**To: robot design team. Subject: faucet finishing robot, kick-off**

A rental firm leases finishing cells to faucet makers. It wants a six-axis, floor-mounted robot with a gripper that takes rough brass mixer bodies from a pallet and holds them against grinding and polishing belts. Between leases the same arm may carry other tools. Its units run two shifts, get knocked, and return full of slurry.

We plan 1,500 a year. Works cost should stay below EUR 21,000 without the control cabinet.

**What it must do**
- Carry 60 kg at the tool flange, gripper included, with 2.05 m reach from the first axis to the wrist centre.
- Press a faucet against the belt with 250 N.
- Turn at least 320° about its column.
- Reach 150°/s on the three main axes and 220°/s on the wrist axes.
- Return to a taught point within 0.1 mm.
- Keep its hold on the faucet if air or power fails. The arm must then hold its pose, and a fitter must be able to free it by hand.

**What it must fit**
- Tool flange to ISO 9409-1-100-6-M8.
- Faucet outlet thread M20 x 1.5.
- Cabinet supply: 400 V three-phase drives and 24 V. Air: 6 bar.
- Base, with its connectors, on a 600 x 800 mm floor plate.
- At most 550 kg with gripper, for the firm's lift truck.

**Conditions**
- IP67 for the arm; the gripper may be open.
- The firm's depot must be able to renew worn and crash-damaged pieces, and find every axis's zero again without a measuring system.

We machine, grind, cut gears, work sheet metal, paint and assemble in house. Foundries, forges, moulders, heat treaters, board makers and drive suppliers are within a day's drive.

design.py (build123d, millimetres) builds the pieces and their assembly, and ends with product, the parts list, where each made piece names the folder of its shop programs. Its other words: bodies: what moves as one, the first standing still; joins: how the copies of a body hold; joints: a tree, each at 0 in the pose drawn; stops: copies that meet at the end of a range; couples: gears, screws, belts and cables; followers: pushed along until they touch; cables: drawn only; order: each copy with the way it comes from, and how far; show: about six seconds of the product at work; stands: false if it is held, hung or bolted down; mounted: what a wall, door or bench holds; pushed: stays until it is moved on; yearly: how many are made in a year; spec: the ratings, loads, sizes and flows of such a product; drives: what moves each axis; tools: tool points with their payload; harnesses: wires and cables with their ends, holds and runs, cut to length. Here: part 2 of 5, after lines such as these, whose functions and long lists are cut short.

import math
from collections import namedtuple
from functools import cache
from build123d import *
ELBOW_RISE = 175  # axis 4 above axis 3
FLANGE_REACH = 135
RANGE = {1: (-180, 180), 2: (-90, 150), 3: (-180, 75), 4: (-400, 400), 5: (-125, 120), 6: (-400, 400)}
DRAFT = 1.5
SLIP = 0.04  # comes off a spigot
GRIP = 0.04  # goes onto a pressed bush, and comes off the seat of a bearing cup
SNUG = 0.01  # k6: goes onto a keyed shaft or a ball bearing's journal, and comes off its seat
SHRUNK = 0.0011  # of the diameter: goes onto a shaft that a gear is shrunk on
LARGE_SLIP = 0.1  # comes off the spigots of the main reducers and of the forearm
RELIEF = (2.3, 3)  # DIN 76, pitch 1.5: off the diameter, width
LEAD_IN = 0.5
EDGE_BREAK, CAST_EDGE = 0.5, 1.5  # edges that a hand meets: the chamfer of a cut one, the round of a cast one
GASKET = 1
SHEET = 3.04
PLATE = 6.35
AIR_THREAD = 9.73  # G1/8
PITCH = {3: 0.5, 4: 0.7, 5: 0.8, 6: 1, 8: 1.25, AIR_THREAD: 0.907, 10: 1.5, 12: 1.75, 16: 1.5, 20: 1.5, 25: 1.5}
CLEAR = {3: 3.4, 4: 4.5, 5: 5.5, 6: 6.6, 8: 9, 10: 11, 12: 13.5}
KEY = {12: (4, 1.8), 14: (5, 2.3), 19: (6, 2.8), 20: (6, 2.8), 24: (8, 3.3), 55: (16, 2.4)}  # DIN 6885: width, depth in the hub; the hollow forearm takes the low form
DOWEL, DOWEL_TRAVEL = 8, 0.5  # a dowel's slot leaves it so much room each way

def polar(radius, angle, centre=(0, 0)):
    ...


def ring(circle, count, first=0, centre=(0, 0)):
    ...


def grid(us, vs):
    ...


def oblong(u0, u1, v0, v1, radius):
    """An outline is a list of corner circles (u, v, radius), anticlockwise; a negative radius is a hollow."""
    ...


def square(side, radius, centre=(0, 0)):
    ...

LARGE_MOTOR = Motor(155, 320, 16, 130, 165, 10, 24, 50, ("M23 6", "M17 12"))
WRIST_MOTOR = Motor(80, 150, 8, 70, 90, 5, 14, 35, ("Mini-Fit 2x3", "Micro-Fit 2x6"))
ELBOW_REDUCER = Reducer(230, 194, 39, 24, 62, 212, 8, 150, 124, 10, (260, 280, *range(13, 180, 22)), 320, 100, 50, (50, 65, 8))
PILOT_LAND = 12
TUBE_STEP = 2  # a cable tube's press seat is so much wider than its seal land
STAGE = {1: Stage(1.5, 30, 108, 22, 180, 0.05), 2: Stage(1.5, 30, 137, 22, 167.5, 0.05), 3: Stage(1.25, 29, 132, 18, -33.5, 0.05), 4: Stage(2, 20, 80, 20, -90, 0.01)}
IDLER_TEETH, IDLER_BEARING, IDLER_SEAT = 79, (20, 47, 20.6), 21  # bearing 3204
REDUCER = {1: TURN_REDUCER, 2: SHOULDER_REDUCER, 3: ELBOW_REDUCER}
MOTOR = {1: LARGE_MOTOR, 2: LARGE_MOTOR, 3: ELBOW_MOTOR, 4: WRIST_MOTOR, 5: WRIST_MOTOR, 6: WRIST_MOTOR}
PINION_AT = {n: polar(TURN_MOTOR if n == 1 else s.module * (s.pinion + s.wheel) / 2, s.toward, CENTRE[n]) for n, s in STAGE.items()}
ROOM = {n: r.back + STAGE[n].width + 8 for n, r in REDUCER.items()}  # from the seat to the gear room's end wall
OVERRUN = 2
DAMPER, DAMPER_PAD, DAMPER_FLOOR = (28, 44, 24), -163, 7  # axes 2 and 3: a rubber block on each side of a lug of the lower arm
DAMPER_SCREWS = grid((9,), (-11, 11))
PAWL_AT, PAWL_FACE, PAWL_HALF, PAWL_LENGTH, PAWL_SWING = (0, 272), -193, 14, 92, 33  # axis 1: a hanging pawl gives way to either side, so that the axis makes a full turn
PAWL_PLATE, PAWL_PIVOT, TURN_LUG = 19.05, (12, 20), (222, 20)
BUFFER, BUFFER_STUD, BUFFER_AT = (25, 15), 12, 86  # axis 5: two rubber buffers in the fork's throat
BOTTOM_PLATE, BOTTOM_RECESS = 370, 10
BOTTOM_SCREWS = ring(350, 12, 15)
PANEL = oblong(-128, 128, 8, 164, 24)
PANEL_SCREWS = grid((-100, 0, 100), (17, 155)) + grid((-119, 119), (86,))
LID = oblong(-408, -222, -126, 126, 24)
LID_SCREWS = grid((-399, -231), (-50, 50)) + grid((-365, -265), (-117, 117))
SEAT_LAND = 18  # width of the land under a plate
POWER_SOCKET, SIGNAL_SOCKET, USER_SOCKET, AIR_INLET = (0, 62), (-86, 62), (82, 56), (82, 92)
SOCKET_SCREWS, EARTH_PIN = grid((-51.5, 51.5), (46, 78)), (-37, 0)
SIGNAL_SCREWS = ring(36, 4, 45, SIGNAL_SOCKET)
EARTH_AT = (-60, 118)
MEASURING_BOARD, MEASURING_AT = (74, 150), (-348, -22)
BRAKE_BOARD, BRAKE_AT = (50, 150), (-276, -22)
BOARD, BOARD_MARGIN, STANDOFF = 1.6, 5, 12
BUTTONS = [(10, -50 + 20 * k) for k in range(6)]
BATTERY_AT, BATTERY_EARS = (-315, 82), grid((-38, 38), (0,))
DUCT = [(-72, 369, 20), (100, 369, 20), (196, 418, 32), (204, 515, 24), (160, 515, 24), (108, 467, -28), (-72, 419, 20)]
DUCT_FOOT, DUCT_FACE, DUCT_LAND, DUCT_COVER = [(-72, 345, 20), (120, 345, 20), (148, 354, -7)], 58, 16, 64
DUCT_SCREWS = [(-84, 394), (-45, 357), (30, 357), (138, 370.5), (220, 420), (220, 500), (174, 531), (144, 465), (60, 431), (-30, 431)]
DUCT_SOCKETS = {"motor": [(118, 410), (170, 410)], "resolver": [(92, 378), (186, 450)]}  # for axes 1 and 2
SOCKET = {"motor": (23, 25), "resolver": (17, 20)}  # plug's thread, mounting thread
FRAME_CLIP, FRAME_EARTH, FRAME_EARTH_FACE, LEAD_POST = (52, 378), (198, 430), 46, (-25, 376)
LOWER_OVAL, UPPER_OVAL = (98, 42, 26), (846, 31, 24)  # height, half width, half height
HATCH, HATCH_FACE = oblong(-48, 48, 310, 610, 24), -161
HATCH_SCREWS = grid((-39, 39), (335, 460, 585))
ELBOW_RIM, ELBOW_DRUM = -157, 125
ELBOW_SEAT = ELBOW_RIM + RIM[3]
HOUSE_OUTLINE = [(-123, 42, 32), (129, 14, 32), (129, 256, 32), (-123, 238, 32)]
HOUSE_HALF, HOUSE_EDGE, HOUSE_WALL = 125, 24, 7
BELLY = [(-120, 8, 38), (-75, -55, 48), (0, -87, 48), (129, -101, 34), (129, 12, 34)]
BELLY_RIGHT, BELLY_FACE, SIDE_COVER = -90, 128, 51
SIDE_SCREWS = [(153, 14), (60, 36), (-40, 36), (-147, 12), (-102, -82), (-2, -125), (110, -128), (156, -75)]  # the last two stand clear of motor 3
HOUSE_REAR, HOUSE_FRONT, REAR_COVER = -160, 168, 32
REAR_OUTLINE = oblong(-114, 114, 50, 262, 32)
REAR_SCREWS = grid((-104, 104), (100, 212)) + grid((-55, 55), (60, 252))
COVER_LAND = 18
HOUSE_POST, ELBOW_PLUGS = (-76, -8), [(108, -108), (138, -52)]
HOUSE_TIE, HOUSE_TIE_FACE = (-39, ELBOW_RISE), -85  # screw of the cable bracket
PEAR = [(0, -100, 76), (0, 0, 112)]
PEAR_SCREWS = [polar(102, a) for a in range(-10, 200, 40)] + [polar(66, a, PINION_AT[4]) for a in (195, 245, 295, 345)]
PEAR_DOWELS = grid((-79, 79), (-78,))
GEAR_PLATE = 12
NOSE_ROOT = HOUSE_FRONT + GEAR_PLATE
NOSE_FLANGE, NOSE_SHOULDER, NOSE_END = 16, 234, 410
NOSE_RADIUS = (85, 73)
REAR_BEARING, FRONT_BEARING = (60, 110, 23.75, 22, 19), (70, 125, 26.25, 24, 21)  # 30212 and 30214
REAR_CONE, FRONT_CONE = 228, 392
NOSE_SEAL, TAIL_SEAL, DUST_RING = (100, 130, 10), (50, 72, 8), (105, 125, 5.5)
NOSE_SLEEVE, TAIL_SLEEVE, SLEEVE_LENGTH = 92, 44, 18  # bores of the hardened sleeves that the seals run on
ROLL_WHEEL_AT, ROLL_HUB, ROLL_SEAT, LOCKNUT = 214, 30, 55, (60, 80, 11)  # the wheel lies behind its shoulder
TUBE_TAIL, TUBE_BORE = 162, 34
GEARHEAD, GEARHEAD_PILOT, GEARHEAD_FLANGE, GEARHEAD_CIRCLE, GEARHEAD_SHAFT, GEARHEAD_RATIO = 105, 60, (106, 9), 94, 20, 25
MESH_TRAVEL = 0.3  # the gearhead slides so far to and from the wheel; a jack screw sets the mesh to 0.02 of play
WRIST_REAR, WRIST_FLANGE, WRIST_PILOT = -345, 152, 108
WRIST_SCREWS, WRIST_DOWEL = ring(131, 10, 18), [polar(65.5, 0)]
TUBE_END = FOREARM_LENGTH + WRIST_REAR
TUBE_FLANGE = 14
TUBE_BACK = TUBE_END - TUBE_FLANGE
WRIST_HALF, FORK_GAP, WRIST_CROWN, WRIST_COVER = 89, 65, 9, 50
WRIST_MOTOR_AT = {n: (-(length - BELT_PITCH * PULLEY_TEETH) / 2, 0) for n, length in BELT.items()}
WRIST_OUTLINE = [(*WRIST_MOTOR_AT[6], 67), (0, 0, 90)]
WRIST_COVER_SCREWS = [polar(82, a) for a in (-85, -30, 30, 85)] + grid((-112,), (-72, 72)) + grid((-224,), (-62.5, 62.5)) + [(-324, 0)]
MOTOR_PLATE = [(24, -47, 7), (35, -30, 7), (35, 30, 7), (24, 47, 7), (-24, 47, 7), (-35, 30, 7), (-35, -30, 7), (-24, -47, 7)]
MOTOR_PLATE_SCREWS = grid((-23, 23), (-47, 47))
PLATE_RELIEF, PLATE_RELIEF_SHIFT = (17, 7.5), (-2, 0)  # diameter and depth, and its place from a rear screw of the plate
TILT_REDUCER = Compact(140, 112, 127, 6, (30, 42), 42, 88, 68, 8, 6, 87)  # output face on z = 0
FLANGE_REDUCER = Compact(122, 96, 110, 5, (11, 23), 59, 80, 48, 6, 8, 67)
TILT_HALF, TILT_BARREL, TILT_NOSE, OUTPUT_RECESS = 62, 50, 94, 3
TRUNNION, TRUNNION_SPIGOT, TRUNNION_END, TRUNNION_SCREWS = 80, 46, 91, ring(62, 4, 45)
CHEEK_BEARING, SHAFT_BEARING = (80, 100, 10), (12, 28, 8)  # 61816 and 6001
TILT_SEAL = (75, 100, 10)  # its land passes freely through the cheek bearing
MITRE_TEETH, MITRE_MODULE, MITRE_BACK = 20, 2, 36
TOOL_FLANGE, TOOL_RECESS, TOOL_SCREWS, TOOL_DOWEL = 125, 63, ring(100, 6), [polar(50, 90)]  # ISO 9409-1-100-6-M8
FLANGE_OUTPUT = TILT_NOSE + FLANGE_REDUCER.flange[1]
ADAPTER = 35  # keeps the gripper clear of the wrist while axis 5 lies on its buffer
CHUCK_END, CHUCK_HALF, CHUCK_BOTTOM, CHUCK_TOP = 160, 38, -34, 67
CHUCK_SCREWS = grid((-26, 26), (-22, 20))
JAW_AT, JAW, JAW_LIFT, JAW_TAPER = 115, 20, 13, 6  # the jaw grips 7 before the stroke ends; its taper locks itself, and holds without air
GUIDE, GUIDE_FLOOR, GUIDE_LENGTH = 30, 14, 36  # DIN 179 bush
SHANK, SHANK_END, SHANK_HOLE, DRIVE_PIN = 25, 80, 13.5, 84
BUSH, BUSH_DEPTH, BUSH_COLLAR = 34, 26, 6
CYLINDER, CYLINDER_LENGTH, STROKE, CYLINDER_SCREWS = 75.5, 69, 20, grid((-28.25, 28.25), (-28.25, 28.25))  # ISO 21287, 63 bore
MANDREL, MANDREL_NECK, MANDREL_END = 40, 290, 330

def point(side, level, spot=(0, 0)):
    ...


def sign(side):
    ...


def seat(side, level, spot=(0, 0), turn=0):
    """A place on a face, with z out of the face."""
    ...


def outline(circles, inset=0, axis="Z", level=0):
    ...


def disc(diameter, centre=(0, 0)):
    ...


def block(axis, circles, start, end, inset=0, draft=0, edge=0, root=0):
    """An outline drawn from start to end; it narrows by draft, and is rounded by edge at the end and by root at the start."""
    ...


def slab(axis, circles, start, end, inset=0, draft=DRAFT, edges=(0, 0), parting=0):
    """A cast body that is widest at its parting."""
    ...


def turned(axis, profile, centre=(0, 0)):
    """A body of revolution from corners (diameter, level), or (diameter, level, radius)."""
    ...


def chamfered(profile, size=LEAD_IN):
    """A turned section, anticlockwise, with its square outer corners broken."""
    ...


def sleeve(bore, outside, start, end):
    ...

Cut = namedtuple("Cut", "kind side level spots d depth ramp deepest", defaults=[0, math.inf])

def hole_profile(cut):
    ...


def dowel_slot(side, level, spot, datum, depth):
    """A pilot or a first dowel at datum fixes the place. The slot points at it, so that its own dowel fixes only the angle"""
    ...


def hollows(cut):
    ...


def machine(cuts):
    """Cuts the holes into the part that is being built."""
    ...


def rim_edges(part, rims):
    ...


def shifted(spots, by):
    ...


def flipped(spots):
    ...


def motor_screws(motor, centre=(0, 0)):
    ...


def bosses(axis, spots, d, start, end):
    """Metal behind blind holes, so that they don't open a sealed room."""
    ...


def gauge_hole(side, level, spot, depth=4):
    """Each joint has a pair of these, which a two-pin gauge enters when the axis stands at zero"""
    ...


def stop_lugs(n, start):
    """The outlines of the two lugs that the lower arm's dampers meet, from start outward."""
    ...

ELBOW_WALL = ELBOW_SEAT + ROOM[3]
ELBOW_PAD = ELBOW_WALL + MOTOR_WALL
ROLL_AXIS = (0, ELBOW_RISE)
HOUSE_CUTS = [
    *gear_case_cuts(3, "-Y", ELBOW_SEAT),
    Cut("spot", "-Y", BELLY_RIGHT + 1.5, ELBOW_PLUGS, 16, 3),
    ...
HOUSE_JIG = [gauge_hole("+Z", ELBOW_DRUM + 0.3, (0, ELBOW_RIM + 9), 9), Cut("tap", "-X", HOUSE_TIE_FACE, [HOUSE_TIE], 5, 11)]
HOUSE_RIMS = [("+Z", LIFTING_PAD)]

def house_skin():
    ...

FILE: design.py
@cache
def house_rooms():
    """The dry room for motors and cables, and the oil room of axis 3."""
    inner, wall = HOUSE_HALF - HOUSE_WALL, ELBOW_WALL + HOUSE_WALL
    with BuildPart() as dry:
        add(slab("Y", HOUSE_OUTLINE, -inner, inner, inset=HOUSE_WALL, edges=(17, 17)))
        split(bisect_by=Plane.YZ.offset(HOUSE_REAR + 22))
        add(block("Y", BELLY, -HOUSE_HALF, wall, inset=-2), mode=Mode.SUBTRACT)
        add(block("Y", disc(2 * ELBOW_DRUM - 2), -HOUSE_HALF, wall, edge=10), mode=Mode.SUBTRACT)
        add(block("Y", BELLY, wall, BELLY_FACE - 22, inset=HOUSE_WALL - 1, edge=6, root=5))
        split(bisect_by=Plane.YZ.offset(HOUSE_FRONT - 22), keep=Keep.BOTTOM)
        add(block("Y", oblong(24, 170, -140, 6, 14), ELBOW_WALL, ELBOW_PAD), mode=Mode.SUBTRACT)
        add(block("Y", disc(24, HOUSE_POST), ELBOW_WALL, ELBOW_PAD), mode=Mode.SUBTRACT)
        add(block("Y", disc(ELBOW_REDUCER.seal[1] + 14), ELBOW_WALL, wall + 3), mode=Mode.SUBTRACT)  # boss behind the seal
        add([block("Y", stop_lugs(3, 60)[1], ELBOW_RIM, -HOUSE_HALF + 18, edge=4), *bosses("Y", SIDE_SCREWS[1:3], 15, BELLY_FACE, BELLY_FACE - 24)], mode=Mode.SUBTRACT)
        add(block("X", [(*HOUSE_TIE, 8), (-HOUSE_HALF, ELBOW_RISE, 10)], HOUSE_TIE_FACE, HOUSE_TIE_FACE + 18), mode=Mode.SUBTRACT)  # rib for the cable bracket
        add(block("Y", BELLY, BELLY_FACE - 30, BELLY_FACE + 4, inset=COVER_LAND - 1))
        add(block("X", REAR_OUTLINE, HOUSE_REAR + 40, HOUSE_REAR - 4, inset=COVER_LAND))
        add(block("X", shifted(PEAR, ROLL_AXIS), HOUSE_FRONT - 30, HOUSE_FRONT + 4, inset=COVER_LAND + 2))
        add(block("Y", disc(ELBOW_REDUCER.tube + 6), ELBOW_WALL - 2, ELBOW_PAD + 4))
    with BuildPart() as oil:
        land = ELBOW_SEAT + PILOT_LAND
        add(turned("Y", [(0, land), (198, land), (198, land + 16), (228, land + 16, 5), (228, ELBOW_WALL, 5), (0, ELBOW_WALL)]))
        add(block("Y", BELLY, land + 17, ELBOW_WALL - 1, inset=HOUSE_WALL, edge=4, root=4))
        add(block("Y", disc(70, PINION_AT[3]), land + 13.5, ELBOW_WALL, root=3))
    return dry.solids().sort_by(SortBy.VOLUME)[-1], oil.part


def make_elbow_housing():
    with BuildPart() as house:
        add(house_skin())
        chamfer(rim_edges(house, HOUSE_RIMS), EDGE_BREAK)
        for room in house_rooms():
            add(room, mode=Mode.SUBTRACT)
        machine(HOUSE_CUTS + HOUSE_JIG)
    return house.part


# Cast covers: the rim on z = 0, each screw in a dimple of the wall

Cover = namedtuple("Cover", "outline height draft edge screws screw grip bosses cuts reliefs", defaults=[(), (), ()])
COVER_WALL = 5
SOCKET_SEAT, SOCKET_FACE = DUCT_COVER - 6, DUCT_COVER - 2
SOCKET_BOSSES = [(spot, SOCKET[kind][1] + 8, 3) for kind, spots in DUCT_SOCKETS.items() for spot in flipped(spots)] + [(*flipped([LEAD_POST]), 16, 12)]  # inside: place, diameter, height
SOCKET_CUTS = [
    *[Cut("spot", side, level, flipped(spots), SOCKET[kind][1] + more, depth) for kind, spots in DUCT_SOCKETS.items()
      for side, level, more, depth in (("-Z", SOCKET_SEAT, 11, 3), ("+Z", SOCKET_FACE, 11, 2), ("+Z", SOCKET_SEAT - 1, 0.5, 6))],
    Cut("spot", "+Z", SOCKET_FACE, flipped([LEAD_POST]), 13, 2),
    Cut("tap", "+Z", SOCKET_FACE, flipped([LEAD_POST]), 6, 8),
]
# Two reliefs in the wrist cover's raw wall clear the rear corners of motor 6's plate over the belt's whole take-up
PLATE_RELIEF_CUT = Cut("spot", "-Z", PLATE_RELIEF[1], shifted(shifted(MOTOR_PLATE_SCREWS[:2], PLATE_RELIEF_SHIFT), WRIST_MOTOR_AT[6]), *PLATE_RELIEF)
COVERS = {
    "rear": Cover(flipped(REAR_OUTLINE), REAR_COVER, 12, 14, flipped(REAR_SCREWS), 6, 9),
    "side": Cover(flipped(BELLY), SIDE_COVER, 6, 22, flipped(SIDE_SCREWS), 6, 9),
    "wrist": Cover(WRIST_OUTLINE, WRIST_COVER, 12, 34, WRIST_COVER_SCREWS, 5, 6, reliefs=[PLATE_RELIEF_CUT]),
    "duct": Cover(flipped(DUCT), DUCT_COVER, 3, 9, flipped(DUCT_SCREWS), 5, 6, SOCKET_BOSSES, SOCKET_CUTS),
}


def cover_cuts(c):
    return [Cut("drill", "-Z", 0, c.screws, CLEAR[c.screw], c.grip + 2), Cut("spot", "+Z", c.grip, c.screws, 2 * c.screw + 0.5, 1.6), *c.cuts]


def dimples(c, wall, floor):
    """A notch at each screw, open toward the nearest edge."""
    edge = outline(c.outline, -6).outer_wire()
    mouths = [edge.closest_points(point("Z", 0, spot))[0] for spot in c.screws]
    return [block("Z", [(*spot, c.screw + 1), (mouth.X, mouth.Y, c.screw + 4)], floor, c.height + 1, inset=-wall, draft=-2) for spot, mouth in zip(c.screws, mouths)]


def cover_skin(c):
    with BuildPart() as skin:
        add(block("Z", c.outline, 0, c.height, draft=c.draft, edge=c.edge))
        add(dimples(c, 0, c.grip + 1.6), mode=Mode.SUBTRACT)
    return skin.part


def cover_room(c):
    with BuildPart() as room:
        add(block("Z", c.outline, 0, c.height - COVER_WALL, inset=COVER_WALL, draft=c.draft, edge=c.edge - COVER_WALL))
        add(dimples(c, COVER_WALL - 1, -1), mode=Mode.SUBTRACT)
        for spot, d, high in c.bosses:
            add(block("Z", disc(d, spot), c.height - COVER_WALL - high, c.height, draft=-3), mode=Mode.SUBTRACT)
    return room.part


def cover(c):
    with BuildPart() as part:
        add(cover_skin(c))
        add(cover_room(c), mode=Mode.SUBTRACT)
        machine([*cover_cuts(c), *c.reliefs])
    return part.part


def make_rear_cover():
    return cover(COVERS["rear"])


def make_side_cover():
    return cover(COVERS["side"])


def make_duct_cover():
    return cover(COVERS["duct"])


@cache
def make_wrist_cover():
    return cover(COVERS["wrist"])


# Nose

TUBE_COLLAR = NOSE_END + 2
SEAL_BACK = TUBE_COLLAR - DUST_RING[2]
SEAL_FLOOR = SEAL_BACK - NOSE_SEAL[2]
NOSE_PLUGS, NOSE_SIDE = grid((216,), (18, -44)), 97
NOSE_PLUG_FACE = NOSE_SIDE - 1.5  # the plugs' washers seal on spot faces
NOSE_CLIPS = [("-Y", (322, -42), -42), ("+Y", (330, 0), -20)]  # side, screw, turn
# Through this port a drift holds the locknut by a slot, while the forearm is turned to reset the preload
NUT_PORT_LEAN, NUT_PORT_AT = Rot(10, 0, 0), (ROLL_WHEEL_AT + 3.5, 0)
NUT_PORT = NUT_PORT_LEAN * seat("+Y", NOSE_SIDE, NUT_PORT_AT)
NUT_PORT_CUTS = [Cut("spot", "+Y", NOSE_PLUG_FACE, [NUT_PORT_AT], 22, 3), Cut("tap", "+Y", NOSE_PLUG_FACE, [NUT_PORT_AT], 16, 15)]
NOSE_CUTS = [
    Cut("bore", "-X", REAR_CONE - 2, [(0, 0)], REAR_BEARING[1] - GRIP, REAR_BEARING[2] + 2),
    Cut("drill", "-X", NOSE_ROOT, PEAR_SCREWS, CLEAR[8], NOSE_FLANGE + 2),
    Cut("ream", "-X", NOSE_ROOT, PEAR_DOWELS, DOWEL, 11),
    Cut("bore", "+X", NOSE_END, [(0, 0)], NOSE_SEAL[1], NOSE_END - SEAL_FLOOR),
    Cut("bore", "+X", SEAL_FLOOR, [(0, 0)], FRONT_BEARING[1] - GRIP, SEAL_FLOOR - FRONT_CONE + FRONT_BEARING[2]),
    Cut("spot", "+X", NOSE_ROOT + NOSE_FLANGE, PEAR_SCREWS, 15, 4),
    Cut("spot", "-Y", -NOSE_PLUG_FACE, NOSE_PLUGS, 16, 3),
    Cut("tap", "-Y", -NOSE_PLUG_FACE, NOSE_PLUGS, AIR_THREAD, 26),
    *[Cut("tap", side, sign(side) * NOSE_SIDE, [spot], 6, 10) for side, spot, turn in NOSE_CLIPS],
    gauge_hole("+Y", 74.5, (NOSE_END - 20, 0)),
]


@cache
def nose_skin():
    wide, narrow = NOSE_RADIUS
    with BuildPart() as skin:
        add(block("X", PEAR, NOSE_ROOT, NOSE_ROOT + NOSE_FLANGE + 1.5, draft=2, edge=2))
        add(block("X", PEAR, NOSE_ROOT, NOSE_SHOULDER, inset=18, draft=DRAFT, edge=6))
        add(turned("X", [(0, NOSE_SHOULDER - 4), (2 * wide, NOSE_SHOULDER - 4), (2 * narrow, NOSE_END), (0, NOSE_END)]))
        add([block("Y", disc(27, spot), -40, -NOSE_SIDE, draft=3) for spot in NOSE_PLUGS])
        add(block("Z", disc(26), 0, -20, draft=-3).moved(NUT_PORT))
        add([block("Y", disc(27, spot), sign(side) * 40, sign(side) * NOSE_SIDE, draft=3) for side, spot, turn in NOSE_CLIPS])
    return skin.part


@cache
def nose_room():
    rear, front = REAR_CONE + REAR_BEARING[2], FRONT_CONE - FRONT_BEARING[2]
    with BuildPart() as room:
        add(block("X", PEAR, NOSE_ROOT - 4, REAR_CONE - 2, inset=26.5, edge=3))
        add(turned("X", [(0, NOSE_ROOT), (100, NOSE_ROOT), (100, rear + 8), (126, rear + 8), (128, NOSE_SHOULDER + 4, 4), (155, NOSE_SHOULDER + 4, 4), (139, front - 9, 5), (114, front - 9), (114, NOSE_END + 4), (0, NOSE_END + 4)]))
    return room.part


def make_nose():
    with BuildPart() as nose:
        add(nose_skin())
        add(nose_room(), mode=Mode.SUBTRACT)
        machine(NOSE_CUTS)
        add([hollow.moved(NUT_PORT_LEAN) for cut in NUT_PORT_CUTS for hollow in hollows(cut)], mode=Mode.SUBTRACT)
    return nose.part


# Forearm tube

TUBE_THREAD = (ROLL_WHEEL_AT, REAR_CONE + 2.5)  # the locknut sets the bearings' preload, and nothing else
WHEEL_SEAT, WHEEL_SEAT_START = round(ROLL_SEAT * (1 + SHRUNK), 2), ROLL_WHEEL_AT - ROLL_HUB  # the shrink fit holds 700 N m without play; the key backs it
TAIL_SHOULDER = WHEEL_SEAT_START - 1
TUBE_JOURNAL = [
    (TAIL_SLEEVE - 1, TUBE_TAIL), (TAIL_SLEEVE + GRIP, TUBE_TAIL + 2), (TAIL_SLEEVE + GRIP, TAIL_SHOULDER), (ROLL_SEAT - 1, TAIL_SHOULDER), (WHEEL_SEAT, WHEEL_SEAT_START),
    (WHEEL_SEAT, ROLL_WHEEL_AT), (LOCKNUT[0] - 2.5, ROLL_WHEEL_AT), (LOCKNUT[0], ROLL_WHEEL_AT + 1.25), (LOCKNUT[0], REAR_CONE + 4), (REAR_BEARING[0] + 2 * SNUG, REAR_CONE + 5),
    (REAR_BEARING[0] + 2 * SNUG, 262), (68, 300), (68, 362), (FRONT_BEARING[0] + 2 * SNUG, 365), (FRONT_BEARING[0] + 2 * SNUG, FRONT_CONE), (84, FRONT_CONE), (84, FRONT_CONE + 2), (NOSE_SLEEVE - 1, FRONT_CONE + 2),
    (NOSE_SLEEVE + 2 * GRIP, FRONT_CONE + 4), (NOSE_SLEEVE + 2 * GRIP, TUBE_COLLAR),
]
TUBE_WAIST = [(144, TUBE_COLLAR), (144, TUBE_COLLAR + 10, 3), (118, TUBE_COLLAR + 24, 20), (110, TUBE_BACK - 4.5, 3), (WRIST_FLANGE, TUBE_BACK - 1), (WRIST_FLANGE, TUBE_END)]
TUBE_SPIGOT = [(WRIST_PILOT - LARGE_SLIP, TUBE_END), (WRIST_PILOT - LARGE_SLIP, TUBE_END + 3.5), (WRIST_PILOT - 1, TUBE_END + 4)]
TUBE_INSIDE = [(94, TUBE_END + 4), (102, TUBE_COLLAR + 28, 12), (44, FRONT_CONE + 4, 12), (44, 300), (TUBE_BORE, 254)]
TUBE_THROAT = [(TUBE_BORE, TUBE_TAIL + 8), (TUBE_BORE + 2, TUBE_TAIL + 3), (TUBE_BORE + 5, TUBE_TAIL)]  # bored smooth and bell-mouthed for the cables
TUBE_KEY = (ROLL_WHEEL_AT - ROLL_HUB / 2, 28)  # middle, length
TUBE_CUTS = [
    Cut("drill", "+X", TUBE_END, WRIST_SCREWS, CLEAR[8], TUBE_FLANGE + 3),
    dowel_slot("+X", TUBE_END, *WRIST_DOWEL, (0, 0), 10.5),
    gauge_hole("+Y", TUBE_WAIST[0][0] / 2, (TUBE_COLLAR + 4.5, 0)),
]
TUBE_RELIEF = [(116, TUBE_BACK), (116, TUBE_BACK - 3.5), (114, TUBE_BACK - 4.5)]  # the turned neck behind the flange
TUBE_RIMS = [("-X", TUBE_COLLAR), ("-X", TUBE_BACK), ("+X", TUBE_END)]


def key_seat(side, shaft, middle, length):
    """A round-ended key seat in a shaft that lies along the first direction of that side."""
    width = KEY[shaft][0]
    return block(side, [(middle + way * (length - width) / 2, 0, width / 2) for way in (-1, 1)], shaft / 2 - key_depth(shaft), shaft / 2 + KEY[shaft][1] - 0.3)


def key_depth(shaft):
    return min(KEY[shaft][0], 7) - KEY[shaft][1] + 0.3


def make_forearm_tube():
    with BuildPart() as tube:
        add(turned("X", TUBE_JOURNAL + TUBE_WAIST + TUBE_SPIGOT + TUBE_INSIDE + TUBE_THROAT))
        add(turned("X", [*TUBE_RELIEF, (WRIST_FLANGE + 4, TUBE_RELIEF[-1][1]), (WRIST_FLANGE + 4, TUBE_BACK)]), mode=Mode.SUBTRACT)  # face for the screw heads
        chamfer(rim_edges(tube, TUBE_RIMS), EDGE_BREAK)
        add(key_seat("Z", ROLL_SEAT, *TUBE_KEY), mode=Mode.SUBTRACT)
        machine(TUBE_CUTS)
    return tube.part


# The seals' sleeves are pressed on against their shoulders, at z = 0
TAIL_SLEEVE_SECTION, NOSE_SLEEVE_SECTION = (chamfered([(bore, 0), *collar, (d, SLEEVE_LENGTH - 2.5), (d - 2, SLEEVE_LENGTH), (bore, SLEEVE_LENGTH)]) for bore, d, collar in (
    (TAIL_SLEEVE, TAIL_SEAL[0], [(TAIL_SEAL[0], 0)]), (NOSE_SLEEVE, NOSE_SEAL[0], [(DUST_RING[0] + 2 * GRIP, 0), (DUST_RING[0] + 2 * GRIP, 4.5), (NOSE_SEAL[0], 4.5)])))


def make_tail_sleeve():
    return round_piece(TAIL_SLEEVE_SECTION)


def make_nose_sleeve():
    return round_piece(NOSE_SLEEVE_SECTION)


# Wrist housing

WRIST_WINDOW = oblong(WRIST_MOTOR_AT[6][0] - 44, WRIST_MOTOR_AT[5][0] + 43, -42, 42, 8)
THROAT = [(-156, -100, 8), (130, -120, 8), (130, 120, 8), (-156, 100, 8), (-172, 0, -60)]
WRIST_TIE = (39, 0)  # screw of the cable bracket
WRIST_CUTS = [
    Cut("bore", "-Y", -WRIST_HALF, [(0, 0)], TILT_REDUCER.body, WRIST_HALF - FORK_GAP + 1),
    Cut("tap", "-Y", -WRIST_HALF, ring(TILT_REDUCER.case_circle, 8), 6, 15),
    Cut("tap", "-Y", -WRIST_HALF, WRIST_COVER_SCREWS + shifted(MOTOR_PLATE_SCREWS, WRIST_MOTOR_AT[5]), 5, 13),
    Cut("bore", "+Y", WRIST_HALF, [(0, 0)], CHEEK_BEARING[1] - SNUG, 22),
    Cut("tap", "+Y", WRIST_HALF, WRIST_COVER_SCREWS + shifted(MOTOR_PLATE_SCREWS, WRIST_MOTOR_AT[6]), 5, 13),
    Cut("bore", "-X", WRIST_REAR, [(0, 0)], WRIST_PILOT, 5),
    Cut("tap", "-X", WRIST_REAR, WRIST_SCREWS, 8, 18),
    Cut("ream", "-X", WRIST_REAR, WRIST_DOWEL, DOWEL, 10),
    Cut("tap", "-X", WRIST_REAR + 5, [WRIST_TIE], 5, 11),
]
WRIST_JIG = [gauge_hole("-Z", -93.3, (0, -77), 5)]
BUFFER_CUT = Cut("tap", "+Z", 0, [(0, 0)], 6, BUFFER_STUD + 2)
BUFFERS_AT = [Rot(0, end + sign(side) * OVERRUN, 0) * seat(side, -sign(side) * (TILT_HALF - 0.5 + BUFFER[1]), (BUFFER_AT, 0)) for end, side in zip(RANGE[5], ("-Z", "+Z"))]


@cache
def wrist_skin():
    with BuildPart() as skin:
        loft([outline(WRIST_OUTLINE, inset, "Y", y) for y, inset in ((-WRIST_HALF, 0), (0, -WRIST_CROWN), (WRIST_HALF, 0))])
        add(turned("X", [(0, WRIST_REAR), (WRIST_FLANGE, WRIST_REAR), (WRIST_FLANGE, WRIST_REAR + 30, 40), (WRIST_FLANGE - 12, WRIST_REAR + 90), (0, WRIST_REAR + 90)]))
    return skin.part


@cache
def wrist_rooms():
    """The motor room, and the gap between the fork's cheeks."""
    with BuildPart() as room:
        add(block("Y", [(-280, -24, 38), (-167, -34, 30), (-167, 34, 30), (-280, 24, 38)], -WRIST_HALF + 14, WRIST_HALF - 14, edge=6, root=6))
        add([boss for hand in (-1, 1) for boss in bosses("Y", WRIST_COVER_SCREWS[6:8], 13, hand * WRIST_HALF, hand * (WRIST_HALF - 19))], mode=Mode.SUBTRACT)
        add(block("Y", WRIST_WINDOW, -WRIST_HALF - 4, WRIST_HALF + 4))
        for n, up in ((5, 1), (6, -1)):  # ways for the motors' sockets
            add(block("Y", square(32, 5, (WRIST_MOTOR_AT[n][0], 40 * up)), -WRIST_HALF - 4, WRIST_HALF + 4))
        add(block("X", disc(96), WRIST_REAR - 4, -290).cut(block("X", [(*WRIST_TIE, 8), (56, 0, 12)], WRIST_REAR + 2, WRIST_REAR + 25)))
    with BuildPart() as gap:
        add(block("Y", THROAT, -FORK_GAP, FORK_GAP))
        add([block("Z", disc(BUFFER[0] + 2), 0, -18, draft=-10).moved(place) for place in BUFFERS_AT], mode=Mode.SUBTRACT)
        add(block("Y", disc(TRUNNION + 10), -WRIST_HALF - 4, WRIST_HALF + 4))
    return room.part, gap.part


def make_wrist_housing():
    with BuildPart() as housing:
        add(wrist_skin())
        for room in wrist_rooms():
            add(room, mode=Mode.SUBTRACT)
        machine(WRIST_CUTS + WRIST_JIG)
        add([turned("Z", hole_profile(BUFFER_CUT)).moved(place) for place in BUFFERS_AT], mode=Mode.SUBTRACT)
    return housing.part


# Tilt housing

TILT_CUTS = [
    Cut("bore", "+X", TILT_NOSE, [(0, 0)], FLANGE_REDUCER.body, 14),
    Cut("tap", "+X", TILT_NOSE, ring(FLANGE_REDUCER.case_circle, 8), 5, 10),
    Cut("bore", "-Y", -TILT_HALF, [(0, 0)], TILT_REDUCER.carrier, OUTPUT_RECESS),
    Cut("tap", "-Y", OUTPUT_RECESS - TILT_HALF, ring(TILT_REDUCER.circle, TILT_REDUCER.count, 30), 8, 14),
    Cut("bore", "+Y", TILT_HALF, [(0, 0)], TRUNNION_SPIGOT, 28),
    Cut("tap", "+Y", TILT_HALF, TRUNNION_SCREWS, 5, 13),
]
TILT_JIG = [gauge_hole("-Z", -TILT_BARREL, (0, -55)), gauge_hole("-Z", -61, (70, 0))]
TILT_RIMS = [("+X", TILT_NOSE), ("-Y", -TILT_HALF), ("+Y", TILT_HALF)]


@cache
def tilt_skin():
    with BuildPart() as skin:
        add(block("Y", disc(2 * TILT_BARREL), -TILT_HALF, TILT_HALF))
        add(turned("X", [(0, 0), (96, 0), (116, 52, 30), (2 * TILT_HALF - 1, 76, 20), (2 * TILT_HALF - 1, TILT_NOSE), (0, TILT_NOSE)]))
    return skin.part


@cache
def tilt_room():
    with BuildPart() as room:
        add(block("Y", disc(2 * TILT_BARREL - 16), -37, 40, edge=6, root=6))
        add(turned("X", [(0, 0), (66, 0), (72, 38), (100, 55, 3), (100, TILT_NOSE - 13), (90, TILT_NOSE - 13), (90, TILT_NOSE + 4), (0, TILT_NOSE + 4)]))
    return room.part


def make_tilt_housing():
    with BuildPart() as housing:
        add(tilt_skin())
        chamfer(rim_edges(housing, TILT_RIMS), EDGE_BREAK)
        add(tilt_room(), mode=Mode.SUBTRACT)
        machine(TILT_CUTS + TILT_JIG)
    return housing.part


# Gears

GEAR_WEB, WHEEL_RECESS = 11, 3


def gear_sketch(module, teeth, thinned, level):
    """Involute teeth of 20 degrees, the first on +x."""
    pitch = module * teeth / 2
    base, tip, root = pitch * math.cos(math.radians(20)), pitch + module, pitch - 1.25 * module
    involute = lambda r: math.tan(a := math.acos(min(1, base / r))) - a
    half = lambda r: math.degrees((math.pi * module / 2 - thinned) / 2 / pitch + involute(pitch) - involute(r))
    foot, edges = max(base, root), []
    for k in range(teeth):
        at = lambda r, hand, tooth=k: (*polar(r, 360 * tooth / teeth + hand * half(r)), level)
        for hand in (-1, 1):
            edges.append(Edge.make_three_point_arc(*[at(r, hand) for r in (foot, (foot + tip) / 2, tip)]))
            if foot > root:
                edges.append(Edge.make_line(at(root, hand), at(foot, hand)))
        edges += [Edge.make_line(at(tip, -1), at(tip, 1)), Edge.make_line(at(root, 1), at(root, -1, k + 1))]
    return Face(Wire(edges))


def tip_diameter(n, teeth):
    return STAGE[n].module * (teeth + 2)


def keyway(shaft, start, end):
    """The keyway of a hub, toward +x."""
    width, depth = KEY[shaft]
    return Solid.make_box(shaft / 2 + depth, width, end - start, Plane((0, -width / 2, start)))


def gear(n, teeth, blank, face, shaft=None, cuts=()):
    tip = tip_diameter(n, teeth)
    with BuildPart() as part:
        add(turned("Z", [(d + 2 * (d == tip), z) for d, z in blank]))
        gaps = Face(Wire.make_circle(tip / 2 + 3, Plane.XY.offset(face[0])), [gear_sketch(STAGE[n].module, teeth, STAGE[n].thinned, face[0]).outer_wire()])
        extrude(gaps, face[1] - face[0], dir=(0, 0, 1), mode=Mode.SUBTRACT)
        if shaft:
            add(keyway(shaft, -1, 60), mode=Mode.SUBTRACT)
        if cuts:
            machine(cuts)
    return part.part


def wheel_screws(n):
    return ring(round((REDUCER[n].shaft + REDUCER[n].tube + 4) / 2), 8)


def wheel_cuts(n):
    return [Cut("drill", "-Z", WHEEL_RECESS, wheel_screws(n), CLEAR[6], GEAR_WEB)]


def wheel_blank(n):
    s, r, c = STAGE[n], REDUCER[n], LEAD_IN
    tip, dish = tip_diameter(n, s.wheel), round(s.module * (s.wheel - 9))
    return [(r.tube + 4, WHEEL_RECESS), (r.shaft, WHEEL_RECESS), (r.shaft, c), (r.shaft + 2 * c, 0), (tip, 0), (tip, s.width), (dish, s.width), (dish, GEAR_WEB + 2), (dish - 4, GEAR_WEB), (r.tube + 4, GEAR_WEB)]


def wheel(n):
    return gear(n, STAGE[n].wheel, wheel_blank(n), (0, STAGE[n].width), cuts=wheel_cuts(n))


def make_turn_wheel():
    return wheel(1)


def make_shoulder_wheel():
    return wheel(2)


def make_elbow_wheel():
    return wheel(3)


def hub_bore(bore, start, end):
    return [(bore + 2 * LEAD_IN, end), (bore, end - LEAD_IN), (bore, start + LEAD_IN), (bore + 2 * LEAD_IN, start)]


ROLL_WHEEL_BLANK = [(tip_diameter(4, STAGE[4].wheel), z) for z in (0, STAGE[4].width)] + [(134, STAGE[4].width), (130, STAGE[4].width + 2), (130, ROLL_HUB)] + hub_bore(ROLL_SEAT, 0, ROLL_HUB)
PULLER_CUT = Cut("tap", "+Z", ROLL_HUB, ring(100, 4, 45), 8, 9)  # soft threads for the puller that draws the wheel off


def make_roll_wheel():
    return gear(4, STAGE[4].wheel, ROLL_WHEEL_BLANK, (0, STAGE[4].width), ROLL_SEAT, [PULLER_CUT])


IDLER_BORE, IDLER_LIP = IDLER_BEARING[1] - GRIP / 2, IDLER_BEARING[1] - 5
IDLER_BLANK = [(tip_diameter(1, IDLER_TEETH), z) for z in (0, STAGE[1].width)] + [(IDLER_LIP, STAGE[1].width), (IDLER_LIP, IDLER_BEARING[2]), (IDLER_BORE, IDLER_BEARING[2]), (IDLER_BORE, LEAD_IN), (IDLER_BORE + 2 * LEAD_IN, 0)]
STUD, STUD_END = IDLER_BEARING[0] + SNUG, IDLER_BEARING[2] + IDLER_SEAT - 1
STUD_SECTION = chamfered([(0, -2), (26, -2), (26, 0), (STUD, 0), (STUD, STUD_END), (0, STUD_END)])


def make_turn_idler():
    return gear(1, IDLER_TEETH, IDLER_BLANK, (0, STAGE[1].width))


def make_idler_stud():
    """Pressed into the frame; the reducer's back stands under its head."""
    return round_piece(STUD_SECTION)


SHAFT_SHOULDER = 7
PINION_SEAT = {n: (MOTOR[n].shaft, SHAFT_SHOULDER, MOTOR[n].reach) for n in (1, 2, 3)} | {4: (GEARHEAD_SHAFT, 14, ROLL_WHEEL_AT - HOUSE_FRONT + 1)}  # bore, from, to


def pinion_face(n):
    return PINION_SEAT[n][2] - STAGE[n].width - 2, PINION_SEAT[n][2]

SET_SCREW = {1: (6, 8), 2: (6, 8), 3: (6, 8), 4: (4, 5)}  # thread, length; pulleys and mitre gears take the smallest


def set_screw_cut(bore, hub, level, d):
    """It stands opposite the keyway, and holds the hub along its shaft."""
    return Cut("tap", "-X", -hub / 2, [(0, level)], d, (hub - bore) / 2 + 3 * PITCH[d])


def pinion_hub(n):
    return math.floor(STAGE[n].module * (STAGE[n].pinion - 2.5) - 1)


def pinion_cut(n):
    bore, start, end = PINION_SEAT[n]
    return set_screw_cut(bore, pinion_hub(n), (start + pinion_face(n)[0]) // 2 - 0.5, SET_SCREW[n][0])


def pinion_blank(n):
    (bore, start, end), tip = PINION_SEAT[n], tip_diameter(n, STAGE[n].pinion)
    hub, teeth = pinion_hub(n), pinion_face(n)[0]
    return [(hub - 1, start), (hub, start + LEAD_IN), (hub, teeth), (tip, teeth), (tip, end)] + hub_bore(bore, start, end)


def pinion(n):
    return gear(n, STAGE[n].pinion, pinion_blank(n), pinion_face(n), PINION_SEAT[n][0], [pinion_cut(n)])


def make_turn_pinion():
    return pinion(1)


def make_shoulder_pinion():
    return pinion(2)


def make_elbow_pinion():
    return pinion(3)


def make_roll_pinion():
    return pinion(4)


# Turned and milled pieces

def round_piece(section, cuts=(), less=()):
    with BuildPart() as part:
        add(turned("Z", section))
        if cuts:
            machine(cuts)
        if less:
            add(less, mode=Mode.SUBTRACT)
    return part.part


TUBE_PRESS = 1.001
TUBE_LENGTH = {n: r.front + ROOM[n] + 18 for n, r in REDUCER.items()}


def cable_tube_section(n):
    """Its collar lies in the carrier's face at z = 0; the lip seal runs on the far end, which is hardened"""
    d, end = REDUCER[n].tube, -TUBE_LENGTH[n]
    press = round((d + TUBE_STEP) * TUBE_PRESS, 2)
    return [(d - 5, end), (d - 2, end), (d, end + 3), (d, -19), (press, -16), (press, -4), (d + 6, -4), (d + 6, 0), (d - 5, 0), (d - 8, -3), (d - 8, end + 3)]


def make_large_cable_tube():
    return round_piece(cable_tube_section(1))


def make_long_cable_tube():
    return round_piece(cable_tube_section(2))


def make_small_cable_tube():
    return round_piece(cable_tube_section(3))


GEARHEAD_SCREWS = ring(GEARHEAD_CIRCLE, 4, 12)
GEARHEAD_SLOT = shifted([(0, way * MESH_TRAVEL, GEARHEAD_PILOT / 2) for way in (-1, 1)], PINION_AT[4])
JACK_SCREW, JACK_AT, JACK_TIP, PLATE_EDGE = 16, [(0, GEAR_PLATE / 2)], PINION_AT[4][1] - (GEARHEAD_PILOT - SLIP) / 2, PEAR[0][1] - PEAR[0][2]
JACK_CUTS = [Cut("drill", "-Y", PLATE_EDGE, JACK_AT, CLEAR[6], 28), Cut("tap", "-Y", PLATE_EDGE + 28, JACK_AT, 6, 21)]
GEAR_PLATE_CUTS = [
    Cut("bore", "+Z", GEAR_PLATE, [(0, 0)], TAIL_SEAL[1], TAIL_SEAL[2]),
    Cut("bore", "+Z", GEAR_PLATE - TAIL_SEAL[2], [(0, 0)], TAIL_SEAL[0] + 6, GEAR_PLATE - TAIL_SEAL[2] + 0.5),
    Cut("drill", "+Z", GEAR_PLATE, PEAR_SCREWS, CLEAR[8], GEAR_PLATE + 0.5),
    Cut("tap", "+Z", GEAR_PLATE, shifted(GEARHEAD_SCREWS, PINION_AT[4]), 6, GEAR_PLATE + 2),
    Cut("ream", "+Z", GEAR_PLATE, PEAR_DOWELS[1:], DOWEL, GEAR_PLATE + 0.5),
    dowel_slot("+Z", GEAR_PLATE, *PEAR_DOWELS, GEAR_PLATE + 0.5),
]


def make_gear_plate():
    with BuildPart() as plate:
        extrude(outline(PEAR), GEAR_PLATE, dir=(0, 0, 1))
        extrude(outline(GEARHEAD_SLOT), GEAR_PLATE, dir=(0, 0, 1), mode=Mode.SUBTRACT)
        machine(GEAR_PLATE_CUTS + JACK_CUTS)
    return plate.part


TRUNNION_STEP = TRUNNION_END - 3 - CHEEK_BEARING[2] - LEAD_IN
TRUNNION_LAND = [(TILT_SEAL[0] - 2, TILT_HALF), (TILT_SEAL[0], TILT_HALF + 3), (TILT_SEAL[0], TRUNNION_STEP)]
TRUNNION_SECTION = chamfered([
    (SHAFT_BEARING[1] - SNUG, MITRE_BACK), (TRUNNION_SPIGOT - SLIP, MITRE_BACK), (TRUNNION_SPIGOT - SLIP, TILT_HALF), *TRUNNION_LAND, (TRUNNION + SNUG, TRUNNION_STEP), (TRUNNION + SNUG, TRUNNION_END - 3),
    (TRUNNION + 6, TRUNNION_END - 3), (TRUNNION + 6, TRUNNION_END), (SHAFT_BEARING[1] - SNUG, TRUNNION_END), (SHAFT_BEARING[1] - SNUG, TRUNNION_END - SHAFT_BEARING[2]),
    (25, TRUNNION_END - SHAFT_BEARING[2]), (25, MITRE_BACK + SHAFT_BEARING[2]), (SHAFT_BEARING[1] - SNUG, MITRE_BACK + SHAFT_BEARING[2]),
])
TRUNNION_CUTS = [Cut("drill", "+Z", TRUNNION_END, TRUNNION_SCREWS, CLEAR[5], TRUNNION_END - TILT_HALF + 1)]


def make_trunnion():
    return round_piece(TRUNNION_SECTION, TRUNNION_CUTS)


PULLEY_LENGTH, PULLEY_HUB = 28, 8
PULLEY_AT = WRIST_HALF + SHAFT_SHOULDER
MITRE_FRONT = 15
CROSS_SHAFT_SECTION = chamfered([
    (0, MITRE_FRONT), (SHAFT_BEARING[0] + SNUG, MITRE_FRONT), (SHAFT_BEARING[0] + SNUG, TRUNNION_END), (17, TRUNNION_END), (17, PULLEY_AT),
    (WRIST_MOTOR.shaft + SNUG, PULLEY_AT), (WRIST_MOTOR.shaft + SNUG, PULLEY_AT + PULLEY_LENGTH), (0, PULLEY_AT + PULLEY_LENGTH),
])
CROSS_KEYS = [(SHAFT_BEARING[0], 25, 14), (WRIST_MOTOR.shaft, PULLEY_AT + 14, 20)]  # shaft, middle, length


def key(shaft, middle, length):
    """A parallel key, as it lies in a shaft along z, toward +x."""
    return key_seat("Z", shaft, -middle, length).moved(Rot(0, 90, 0))


def make_cross_shaft():
    return round_piece(CROSS_SHAFT_SECTION, less=[key(*size) for size in CROSS_KEYS])


TOOL_FLANGE_BACK, TOOL_SCREW_FACE = FLANGE_OUTPUT - OUTPUT_RECESS, FLANGE_OUTPUT + 5.5
TOOL_FLANGE_SECTION = chamfered([
    (0, FLANGE_OUTPUT), (FLANGE_REDUCER.carrier, FLANGE_OUTPUT), (FLANGE_REDUCER.carrier, TOOL_FLANGE_BACK), (TOOL_FLANGE, TOOL_FLANGE_BACK),
    (TOOL_FLANGE, FLANGE_REACH), (TOOL_RECESS, FLANGE_REACH), (TOOL_RECESS, FLANGE_REACH - 6), (0, FLANGE_REACH - 6),
])
OUTPUT_SCREWS = ring(FLANGE_REDUCER.circle, FLANGE_REDUCER.count)
TOOL_FLANGE_CUTS = [
    Cut("spot", "+Z", TOOL_SCREW_FACE, OUTPUT_SCREWS, 11, 7),
    Cut("drill", "+Z", TOOL_SCREW_FACE, OUTPUT_SCREWS, CLEAR[6], 7),
    Cut("tap", "+Z", FLANGE_REACH, TOOL_SCREWS, 8, 24),
    Cut("ream", "+Z", FLANGE_REACH, TOOL_DOWEL, DOWEL, 10),
    gauge_hole("-Y", -TOOL_FLANGE / 2, (0, FLANGE_REACH - 11)),
]


def make_tool_flange():
    return round_piece(TOOL_FLANGE_SECTION, TOOL_FLANGE_CUTS)


# Gripper

CHUCK_PILOT, ADAPTER_GRIP, CHUCK_SCREW_FACE = 30, 11, CHUCK_END - 18
ADAPTER_SECTION = chamfered([(0, -5), (TOOL_RECESS - SLIP, -5), (TOOL_RECESS - SLIP, 0), (TOOL_FLANGE, 0), (TOOL_FLANGE, ADAPTER), (CHUCK_PILOT - SLIP, ADAPTER), (CHUCK_PILOT - SLIP, ADAPTER + 3), (0, ADAPTER + 3)])
ADAPTER_CUTS = [
    Cut("spot", "+Z", ADAPTER_GRIP, TOOL_SCREWS, 14, ADAPTER - ADAPTER_GRIP),
    Cut("drill", "+Z", ADAPTER_GRIP, TOOL_SCREWS, CLEAR[8], ADAPTER_GRIP + 1),
    Cut("tap", "+Z", ADAPTER, CHUCK_SCREWS, 8, 18),
    dowel_slot("-Z", 0, *TOOL_DOWEL, (0, 0), 11),
]


def make_gripper_adapter():
    return round_piece(ADAPTER_SECTION, ADAPTER_CUTS)


CHUCK_CUTS = [
    Cut("bore", "-X", ADAPTER, [(0, 0)], CHUCK_PILOT, 4),
    Cut("bore", "+Z", CHUCK_TOP, [(JAW_AT, 0)], GUIDE, CHUCK_TOP - GUIDE_FLOOR),
    Cut("spot", "+Z", 4, [(JAW_AT, 0)], JAW + 1, CHUCK_TOP - 4),
    Cut("tap", "+Z", CHUCK_TOP, shifted(CYLINDER_SCREWS, (JAW_AT, 0)), 6, 24),
    Cut("ream", "-Y", -CHUCK_HALF, [(DRIVE_PIN, 0)], DOWEL, 68),
    Cut("bore", "+X", CHUCK_END, [(0, 0)], BUSH, BUSH_DEPTH + 1),
    Cut("ream", "+X", CHUCK_END - BUSH_DEPTH - 1, [(0, 0)], SHANK, CHUCK_END - BUSH_DEPTH - SHANK_END + 2),
    Cut("spot", "+X", CHUCK_SCREW_FACE, CHUCK_SCREWS, 14, CHUCK_END - CHUCK_SCREW_FACE),
    Cut("drill", "+X", CHUCK_SCREW_FACE, CHUCK_SCREWS, CLEAR[8], CHUCK_SCREW_FACE - ADAPTER + 0.5),
]


def make_gripper_body():
    with BuildPart() as body:
        with Locations((ADAPTER, 0, CHUCK_BOTTOM)):
            Box(CHUCK_END - ADAPTER, 2 * CHUCK_HALF, CHUCK_TOP - CHUCK_BOTTOM, align=(Align.MIN, Align.CENTER, Align.MIN))
        machine(CHUCK_CUTS)
    return body.part


BUSH_SECTION = chamfered([(SHANK, -BUSH_DEPTH), (BUSH + GRIP, -BUSH_DEPTH), (BUSH + GRIP, 0), (BUSH + 9, 0), (BUSH + 9, BUSH_COLLAR), (SHANK, BUSH_COLLAR)])
JAW_TOP, JAW_TIP, JAW_NECK, JAW_POINT, FLANK = CHUCK_TOP - 8 - JAW_LIFT, 1, 20, 9.2, math.tan(math.radians(JAW_TAPER))
JAW_SECTION = [
    (0, JAW_TIP), (JAW_POINT, JAW_TIP), (JAW_POINT + 2 * (JAW_NECK - JAW_TIP) * FLANK, JAW_NECK), (JAW - SLIP, JAW_NECK + 2), (JAW - SLIP, JAW_TOP - LEAD_IN), (JAW - 1, JAW_TOP),
    (10, JAW_TOP), (10, JAW_TOP + 13), (8, JAW_TOP + 14), (0, JAW_TOP + 14),
]


def make_socket_bush():
    return round_piece(BUSH_SECTION)


def thread_relief(d, shoulder):
    return turned("Z", sleeve(d - RELIEF[0], d + 1, shoulder, shoulder + RELIEF[1]))


def make_jaw():
    return round_piece(JAW_SECTION, less=[thread_relief(10, JAW_TOP)])


MANDREL_SEAT, MANDREL_THREAD = CHUCK_END + BUSH_COLLAR, 14
MANDREL_SECTION = [
    (0, SHANK_END), (SHANK - 3, SHANK_END), (SHANK - SLIP, SHANK_END + 3), (SHANK - SLIP, MANDREL_SEAT), (MANDREL - 1, MANDREL_SEAT), (MANDREL, MANDREL_SEAT + LEAD_IN), (MANDREL, MANDREL_NECK - 9),
    (30, MANDREL_NECK), (30, MANDREL_END), (20, MANDREL_END), (20, MANDREL_END + MANDREL_THREAD - 1), (18, MANDREL_END + MANDREL_THREAD), (0, MANDREL_END + MANDREL_THREAD),
]
LOCK_CUT = Cut("ream", "+Z", 0, [(0, 0)], SHANK_HOLE, SHANK + 4)
LOCK_AT = Pos(0, JAW_TIP, JAW_AT - JAW_POINT / 2) * Rot(-90 - JAW_TAPER, 0, 0) * Pos(0, -SHANK_HOLE / 2, SHANK / 2 - 0.5)  # the hole leans with the taper, which bears along its rear wall and draws the collar onto the bush
MANDREL_SLOT = (DOWEL + 0.1, DRIVE_PIN + 6)  # width, floor


def make_mandrel():
    width, floor = MANDREL_SLOT
    return round_piece(MANDREL_SECTION, less=[turned("Z", hole_profile(LOCK_CUT)).moved(LOCK_AT), thread_relief(20, MANDREL_END), Solid.make_box(MANDREL, width, floor, Plane((-MANDREL / 2, -width / 2, 0)))])


# Plates, gaskets and boards, drawn flat

Flat = namedtuple("Flat", "outline thickness windows cuts", defaults=[()])


def holes(d, spots):
    return [disc(d, spot) for spot in spots]


def tapped(d, spots, thickness=SHEET):
    return Cut("tap", "+Z", thickness, spots, d, thickness + 3)


def gasket(shape, screws, screw, land):
    """Its screws are tightened until it is a fifth thinner; it is drawn unsqueezed"""
    return Flat(shape, GASKET, [[(u, v, r - land) for u, v, r in shape]] + holes(screw + 0.5, screws))


def board_holes(size):
    return grid(*[(BOARD_MARGIN - side / 2, side / 2 - BOARD_MARGIN) for side in size]) + grid((BOARD_MARGIN - size[0] / 2, size[0] / 2 - BOARD_MARGIN), (0,))


STANDOFFS = shifted(board_holes(MEASURING_BOARD), MEASURING_AT) + shifted(board_holes(BRAKE_BOARD), BRAKE_AT)
FLATS = {
    "Bottom plate": Flat(disc(BOTTOM_PLATE), SHEET, holes(CLEAR[5], BOTTOM_SCREWS)),
    "Connector plate": Flat(PANEL, PLATE, holes(CLEAR[5], PANEL_SCREWS) + [shifted(oblong(-42, 42, -18, 18, 2), POWER_SOCKET), disc(21, SIGNAL_SOCKET), disc(16.4, AIR_INLET)],
                            [tapped(d, spots, PLATE) for d, spots in ((4, SOCKET_SCREWS), (3, SIGNAL_SCREWS), (5, [EARTH_AT]), (16, [USER_SOCKET]))]),
    "Board cover": Flat(LID, SHEET, holes(CLEAR[5], LID_SCREWS) + holes(11, shifted(BUTTONS, BRAKE_AT)), [Cut("drill", "+Z", SHEET, STANDOFFS, 4.2, SHEET + 1), tapped(3, shifted(BATTERY_EARS, BATTERY_AT))]),
    "Arm hatch": Flat(HATCH, PLATE, holes(CLEAR[5], HATCH_SCREWS)),
    "Motor plate": Flat(MOTOR_PLATE, PLATE, [disc(WRIST_MOTOR.pilot + 0.3)] + [[(u - 1.5, v, CLEAR[5] / 2), (u + 1.5, v, CLEAR[5] / 2)] for u, v in MOTOR_PLATE_SCREWS], [tapped(5, motor_screws(WRIST_MOTOR), PLATE)]),
    "Pulley flange": Flat(disc(43), 1.9, [disc(CLEAR[5])]),
    "Stop pawl": Flat([(0, 0, PAWL_HALF), *oblong(-PAWL_HALF, PAWL_HALF, -PAWL_LENGTH, 0, 5)[:2]], PAWL_PLATE, [], [Cut("drill", "+Z", PAWL_PLATE, [(0, 0)], PAWL_PIVOT[0] + 0.2, PAWL_PLATE + 1)]),
    "Connector gasket": gasket(PANEL, PANEL_SCREWS, 5, SEAT_LAND),
    "Board gasket": gasket(LID, LID_SCREWS, 5, SEAT_LAND),
    "Hatch gasket": gasket(HATCH, HATCH_SCREWS, 5, SEAT_LAND),
    "Rear gasket": gasket(COVERS["rear"].outline, COVERS["rear"].screws, 6, COVER_LAND),
    "Side gasket": gasket(COVERS["side"].outline, COVERS["side"].screws, 6, COVER_LAND),
    "Duct gasket": gasket(COVERS["duct"].outline, COVERS["duct"].screws, 5, DUCT_LAND),
    "Bottom gasket": gasket(disc(BOTTOM_PLATE), BOTTOM_SCREWS, 5, SEAT_LAND),
}


def flat(name):
    piece = FLATS[name]
    with BuildPart() as part:
        with BuildSketch():
            add(outline(piece.outline))
            add([outline(window) for window in piece.windows], mode=Mode.SUBTRACT)
        extrude(amount=piece.thickness)
        if piece.cuts:
            machine(piece.cuts)
    return part.part


def make_bottom_plate():
    return flat("Bottom plate")


def make_connector_plate():
    return flat("Connector plate")


def make_board_cover():
    return flat("Board cover")


def make_arm_hatch():
    return flat("Arm hatch")


@cache
def make_motor_plate():
    return flat("Motor plate")


@cache
def make_pulley_flange():
    return flat("Pulley flange")


def make_stop_pawl():
    """Soft steel: in a crash it is crushed between the base's lug and the frame's cheek, and is renewed."""
    return flat("Stop pawl")


def make_connector_gasket():
    return flat("Connector gasket")


def make_board_gasket():
    return flat("Board gasket")


def make_hatch_gasket():
    return flat("Hatch gasket")


def make_rear_gasket():
    return flat("Rear gasket")


def make_side_gasket():
    return flat("Side gasket")


def make_duct_gasket():
    return flat("Duct gasket")


def make_bottom_gasket():
    return flat("Bottom gasket")


BRACKET_SHEET, BRACKET_BEND, BRACKET_WIDTH, BRACKET_FOOT, BRACKET_LEG = 1.9, 2, 14, (-29, 6), 50


@cache
def make_cable_bracket():
    (heel, toe), t = BRACKET_FOOT, BRACKET_SHEET
    with BuildPart() as bracket:
        with BuildSketch(Plane.XZ) as section:
            Polygon((heel, 0), (toe, 0), (toe, t), (heel + t, t), (heel + t, BRACKET_LEG), (heel, BRACKET_LEG), align=None)
            fillet(section.vertices().sort_by_distance((heel + t, t))[0], BRACKET_BEND)
            fillet(section.vertices().sort_by_distance((heel, 0))[0], BRACKET_BEND + t)
        extrude(amount=BRACKET_WIDTH / 2, both=True)
        Hole(CLEAR[5] / 2)
    return bracket.part


def board(size):
    with BuildPart() as part:
        with BuildSketch():
            Rectangle(*size)
            with Locations(*board_holes(size)):
                Circle(1.6, mode=Mode.SUBTRACT)
        extrude(amount=BOARD)
    return part.part


def make_measuring_board():
    return board(MEASURING_BOARD)


def make_brake_board():
    return board(BRAKE_BOARD)


# Mouldings

CAP_LIP, CAP_RIM, CAP_SKIRT, CAP_BARB = 2, 4.5, 17, 1.6
KEYPAD_SHEET, KEYPAD = 1, oblong(2.5, 17.5, -59, 59, 3)


def oval_cap(size):
    """A rubber plug: its raised rim lies on z = 0, its skirt seals in the milled window, and its barb draws it home."""
    z, a, b = size
    with BuildPart() as cap:
        for levels, mode in ((((0, 3), (CAP_RIM, 0.5)), Mode.ADD), (((CAP_LIP, -9), (CAP_RIM, -6)), Mode.SUBTRACT),
                             (((0, 0.4), (-10, 0.4), (-11.5, CAP_BARB), (-CAP_SKIRT, -0.5)), Mode.ADD), (((0, -2.6), (-CAP_SKIRT, -2)), Mode.SUBTRACT)):
            for level, grow in levels:
                with BuildSketch(Plane.XY.offset(level)):
                    Ellipse(a + grow, b + grow)
            loft(ruled=True, mode=mode)
    return cap.part


def make_lower_cap():
    return oval_cap(LOWER_OVAL)


def make_upper_cap():
    return oval_cap(UPPER_OVAL)


def damper_holes():
    return [turned("Z", [(0, 0), (6.2, 0), (6.4, DAMPER_FLOOR), (12.4, DAMPER_FLOOR), (13, DAMPER[2]), (0, DAMPER[2])], spot) for spot in DAMPER_SCREWS]


@cache
def make_damper():
    """Its back, at x = 0, lies against the arm's lug."""
    thick, long, high = DAMPER
    with BuildPart() as damper:
        add(block("Z", oblong(0, thick, -long / 2, long / 2, 4), 0, high, draft=0.5, edge=2))
        add(damper_holes(), mode=Mode.SUBTRACT)
    return damper.part


def make_keypad():
    button = turned("Z", [(0, -4.2), (3.6, -4.2), (4, -0.5), (8, -0.5), (7.6, 2.6, 1), (0, 2.6)])
    with BuildPart() as keypad:
        extrude(outline(KEYPAD), KEYPAD_SHEET, dir=(0, 0, -1))
        with Locations(*BUTTONS):
            add(button)
    return keypad.part


# Bought units. The moving part of each runs in the fixed one with RUNNING of play.

RUNNING = 0.06
SHAFT_THREAD = 12.5  # DIN 332 D, M5


def solid(*bodies, less=()):
    with BuildPart() as part:
        add(bodies)
        if less:
            add(less, mode=Mode.SUBTRACT)
    return part.part


def rod(d, start, end, centre=(0, 0), axis="Z"):
    return Solid.make_cylinder(d / 2, end - start, Plane(seat(axis, start, centre)))


def hexagon(flats, start, end, centre=(0, 0)):
    return Solid.extrude(Face(Wire.make_polygon([(*p, start) for p in ring(flats / math.cos(math.pi / 6), 6, 0, centre)])), (0, 0, end - start))


def motor_bays(m):
    """Diameter, start and end of the rotor's magnets, the brake and the resolver"""
    return [(round(d * m.side), round(a * m.length), round(b * m.length)) for d, a, b in ((0.5, -0.58, -0.1), (0.75, -0.8, -0.66), (0.5, -0.94, -0.86))]


def motor_sockets(m):
    """The mouths of the power socket and of the resolver socket; those of the large motors look toward the flange; those of the small ones look toward -x, and pass into the wrist with their plugs in."""
    if m is LARGE_MOTOR:
        return [Vector(x, m.side / 2 + 18, 70 - m.length) for x in (-17, 17)]
    return [Vector(5, m.side / 2 + 7, z - round(0.6 * m.length)) for z in (10, -10)]


LEAD_CUT = Cut("tap", "+Y", (LARGE_MOTOR.side - 1) / 2, [(10, -114)], 6, 10)  # for a clip on the large motors
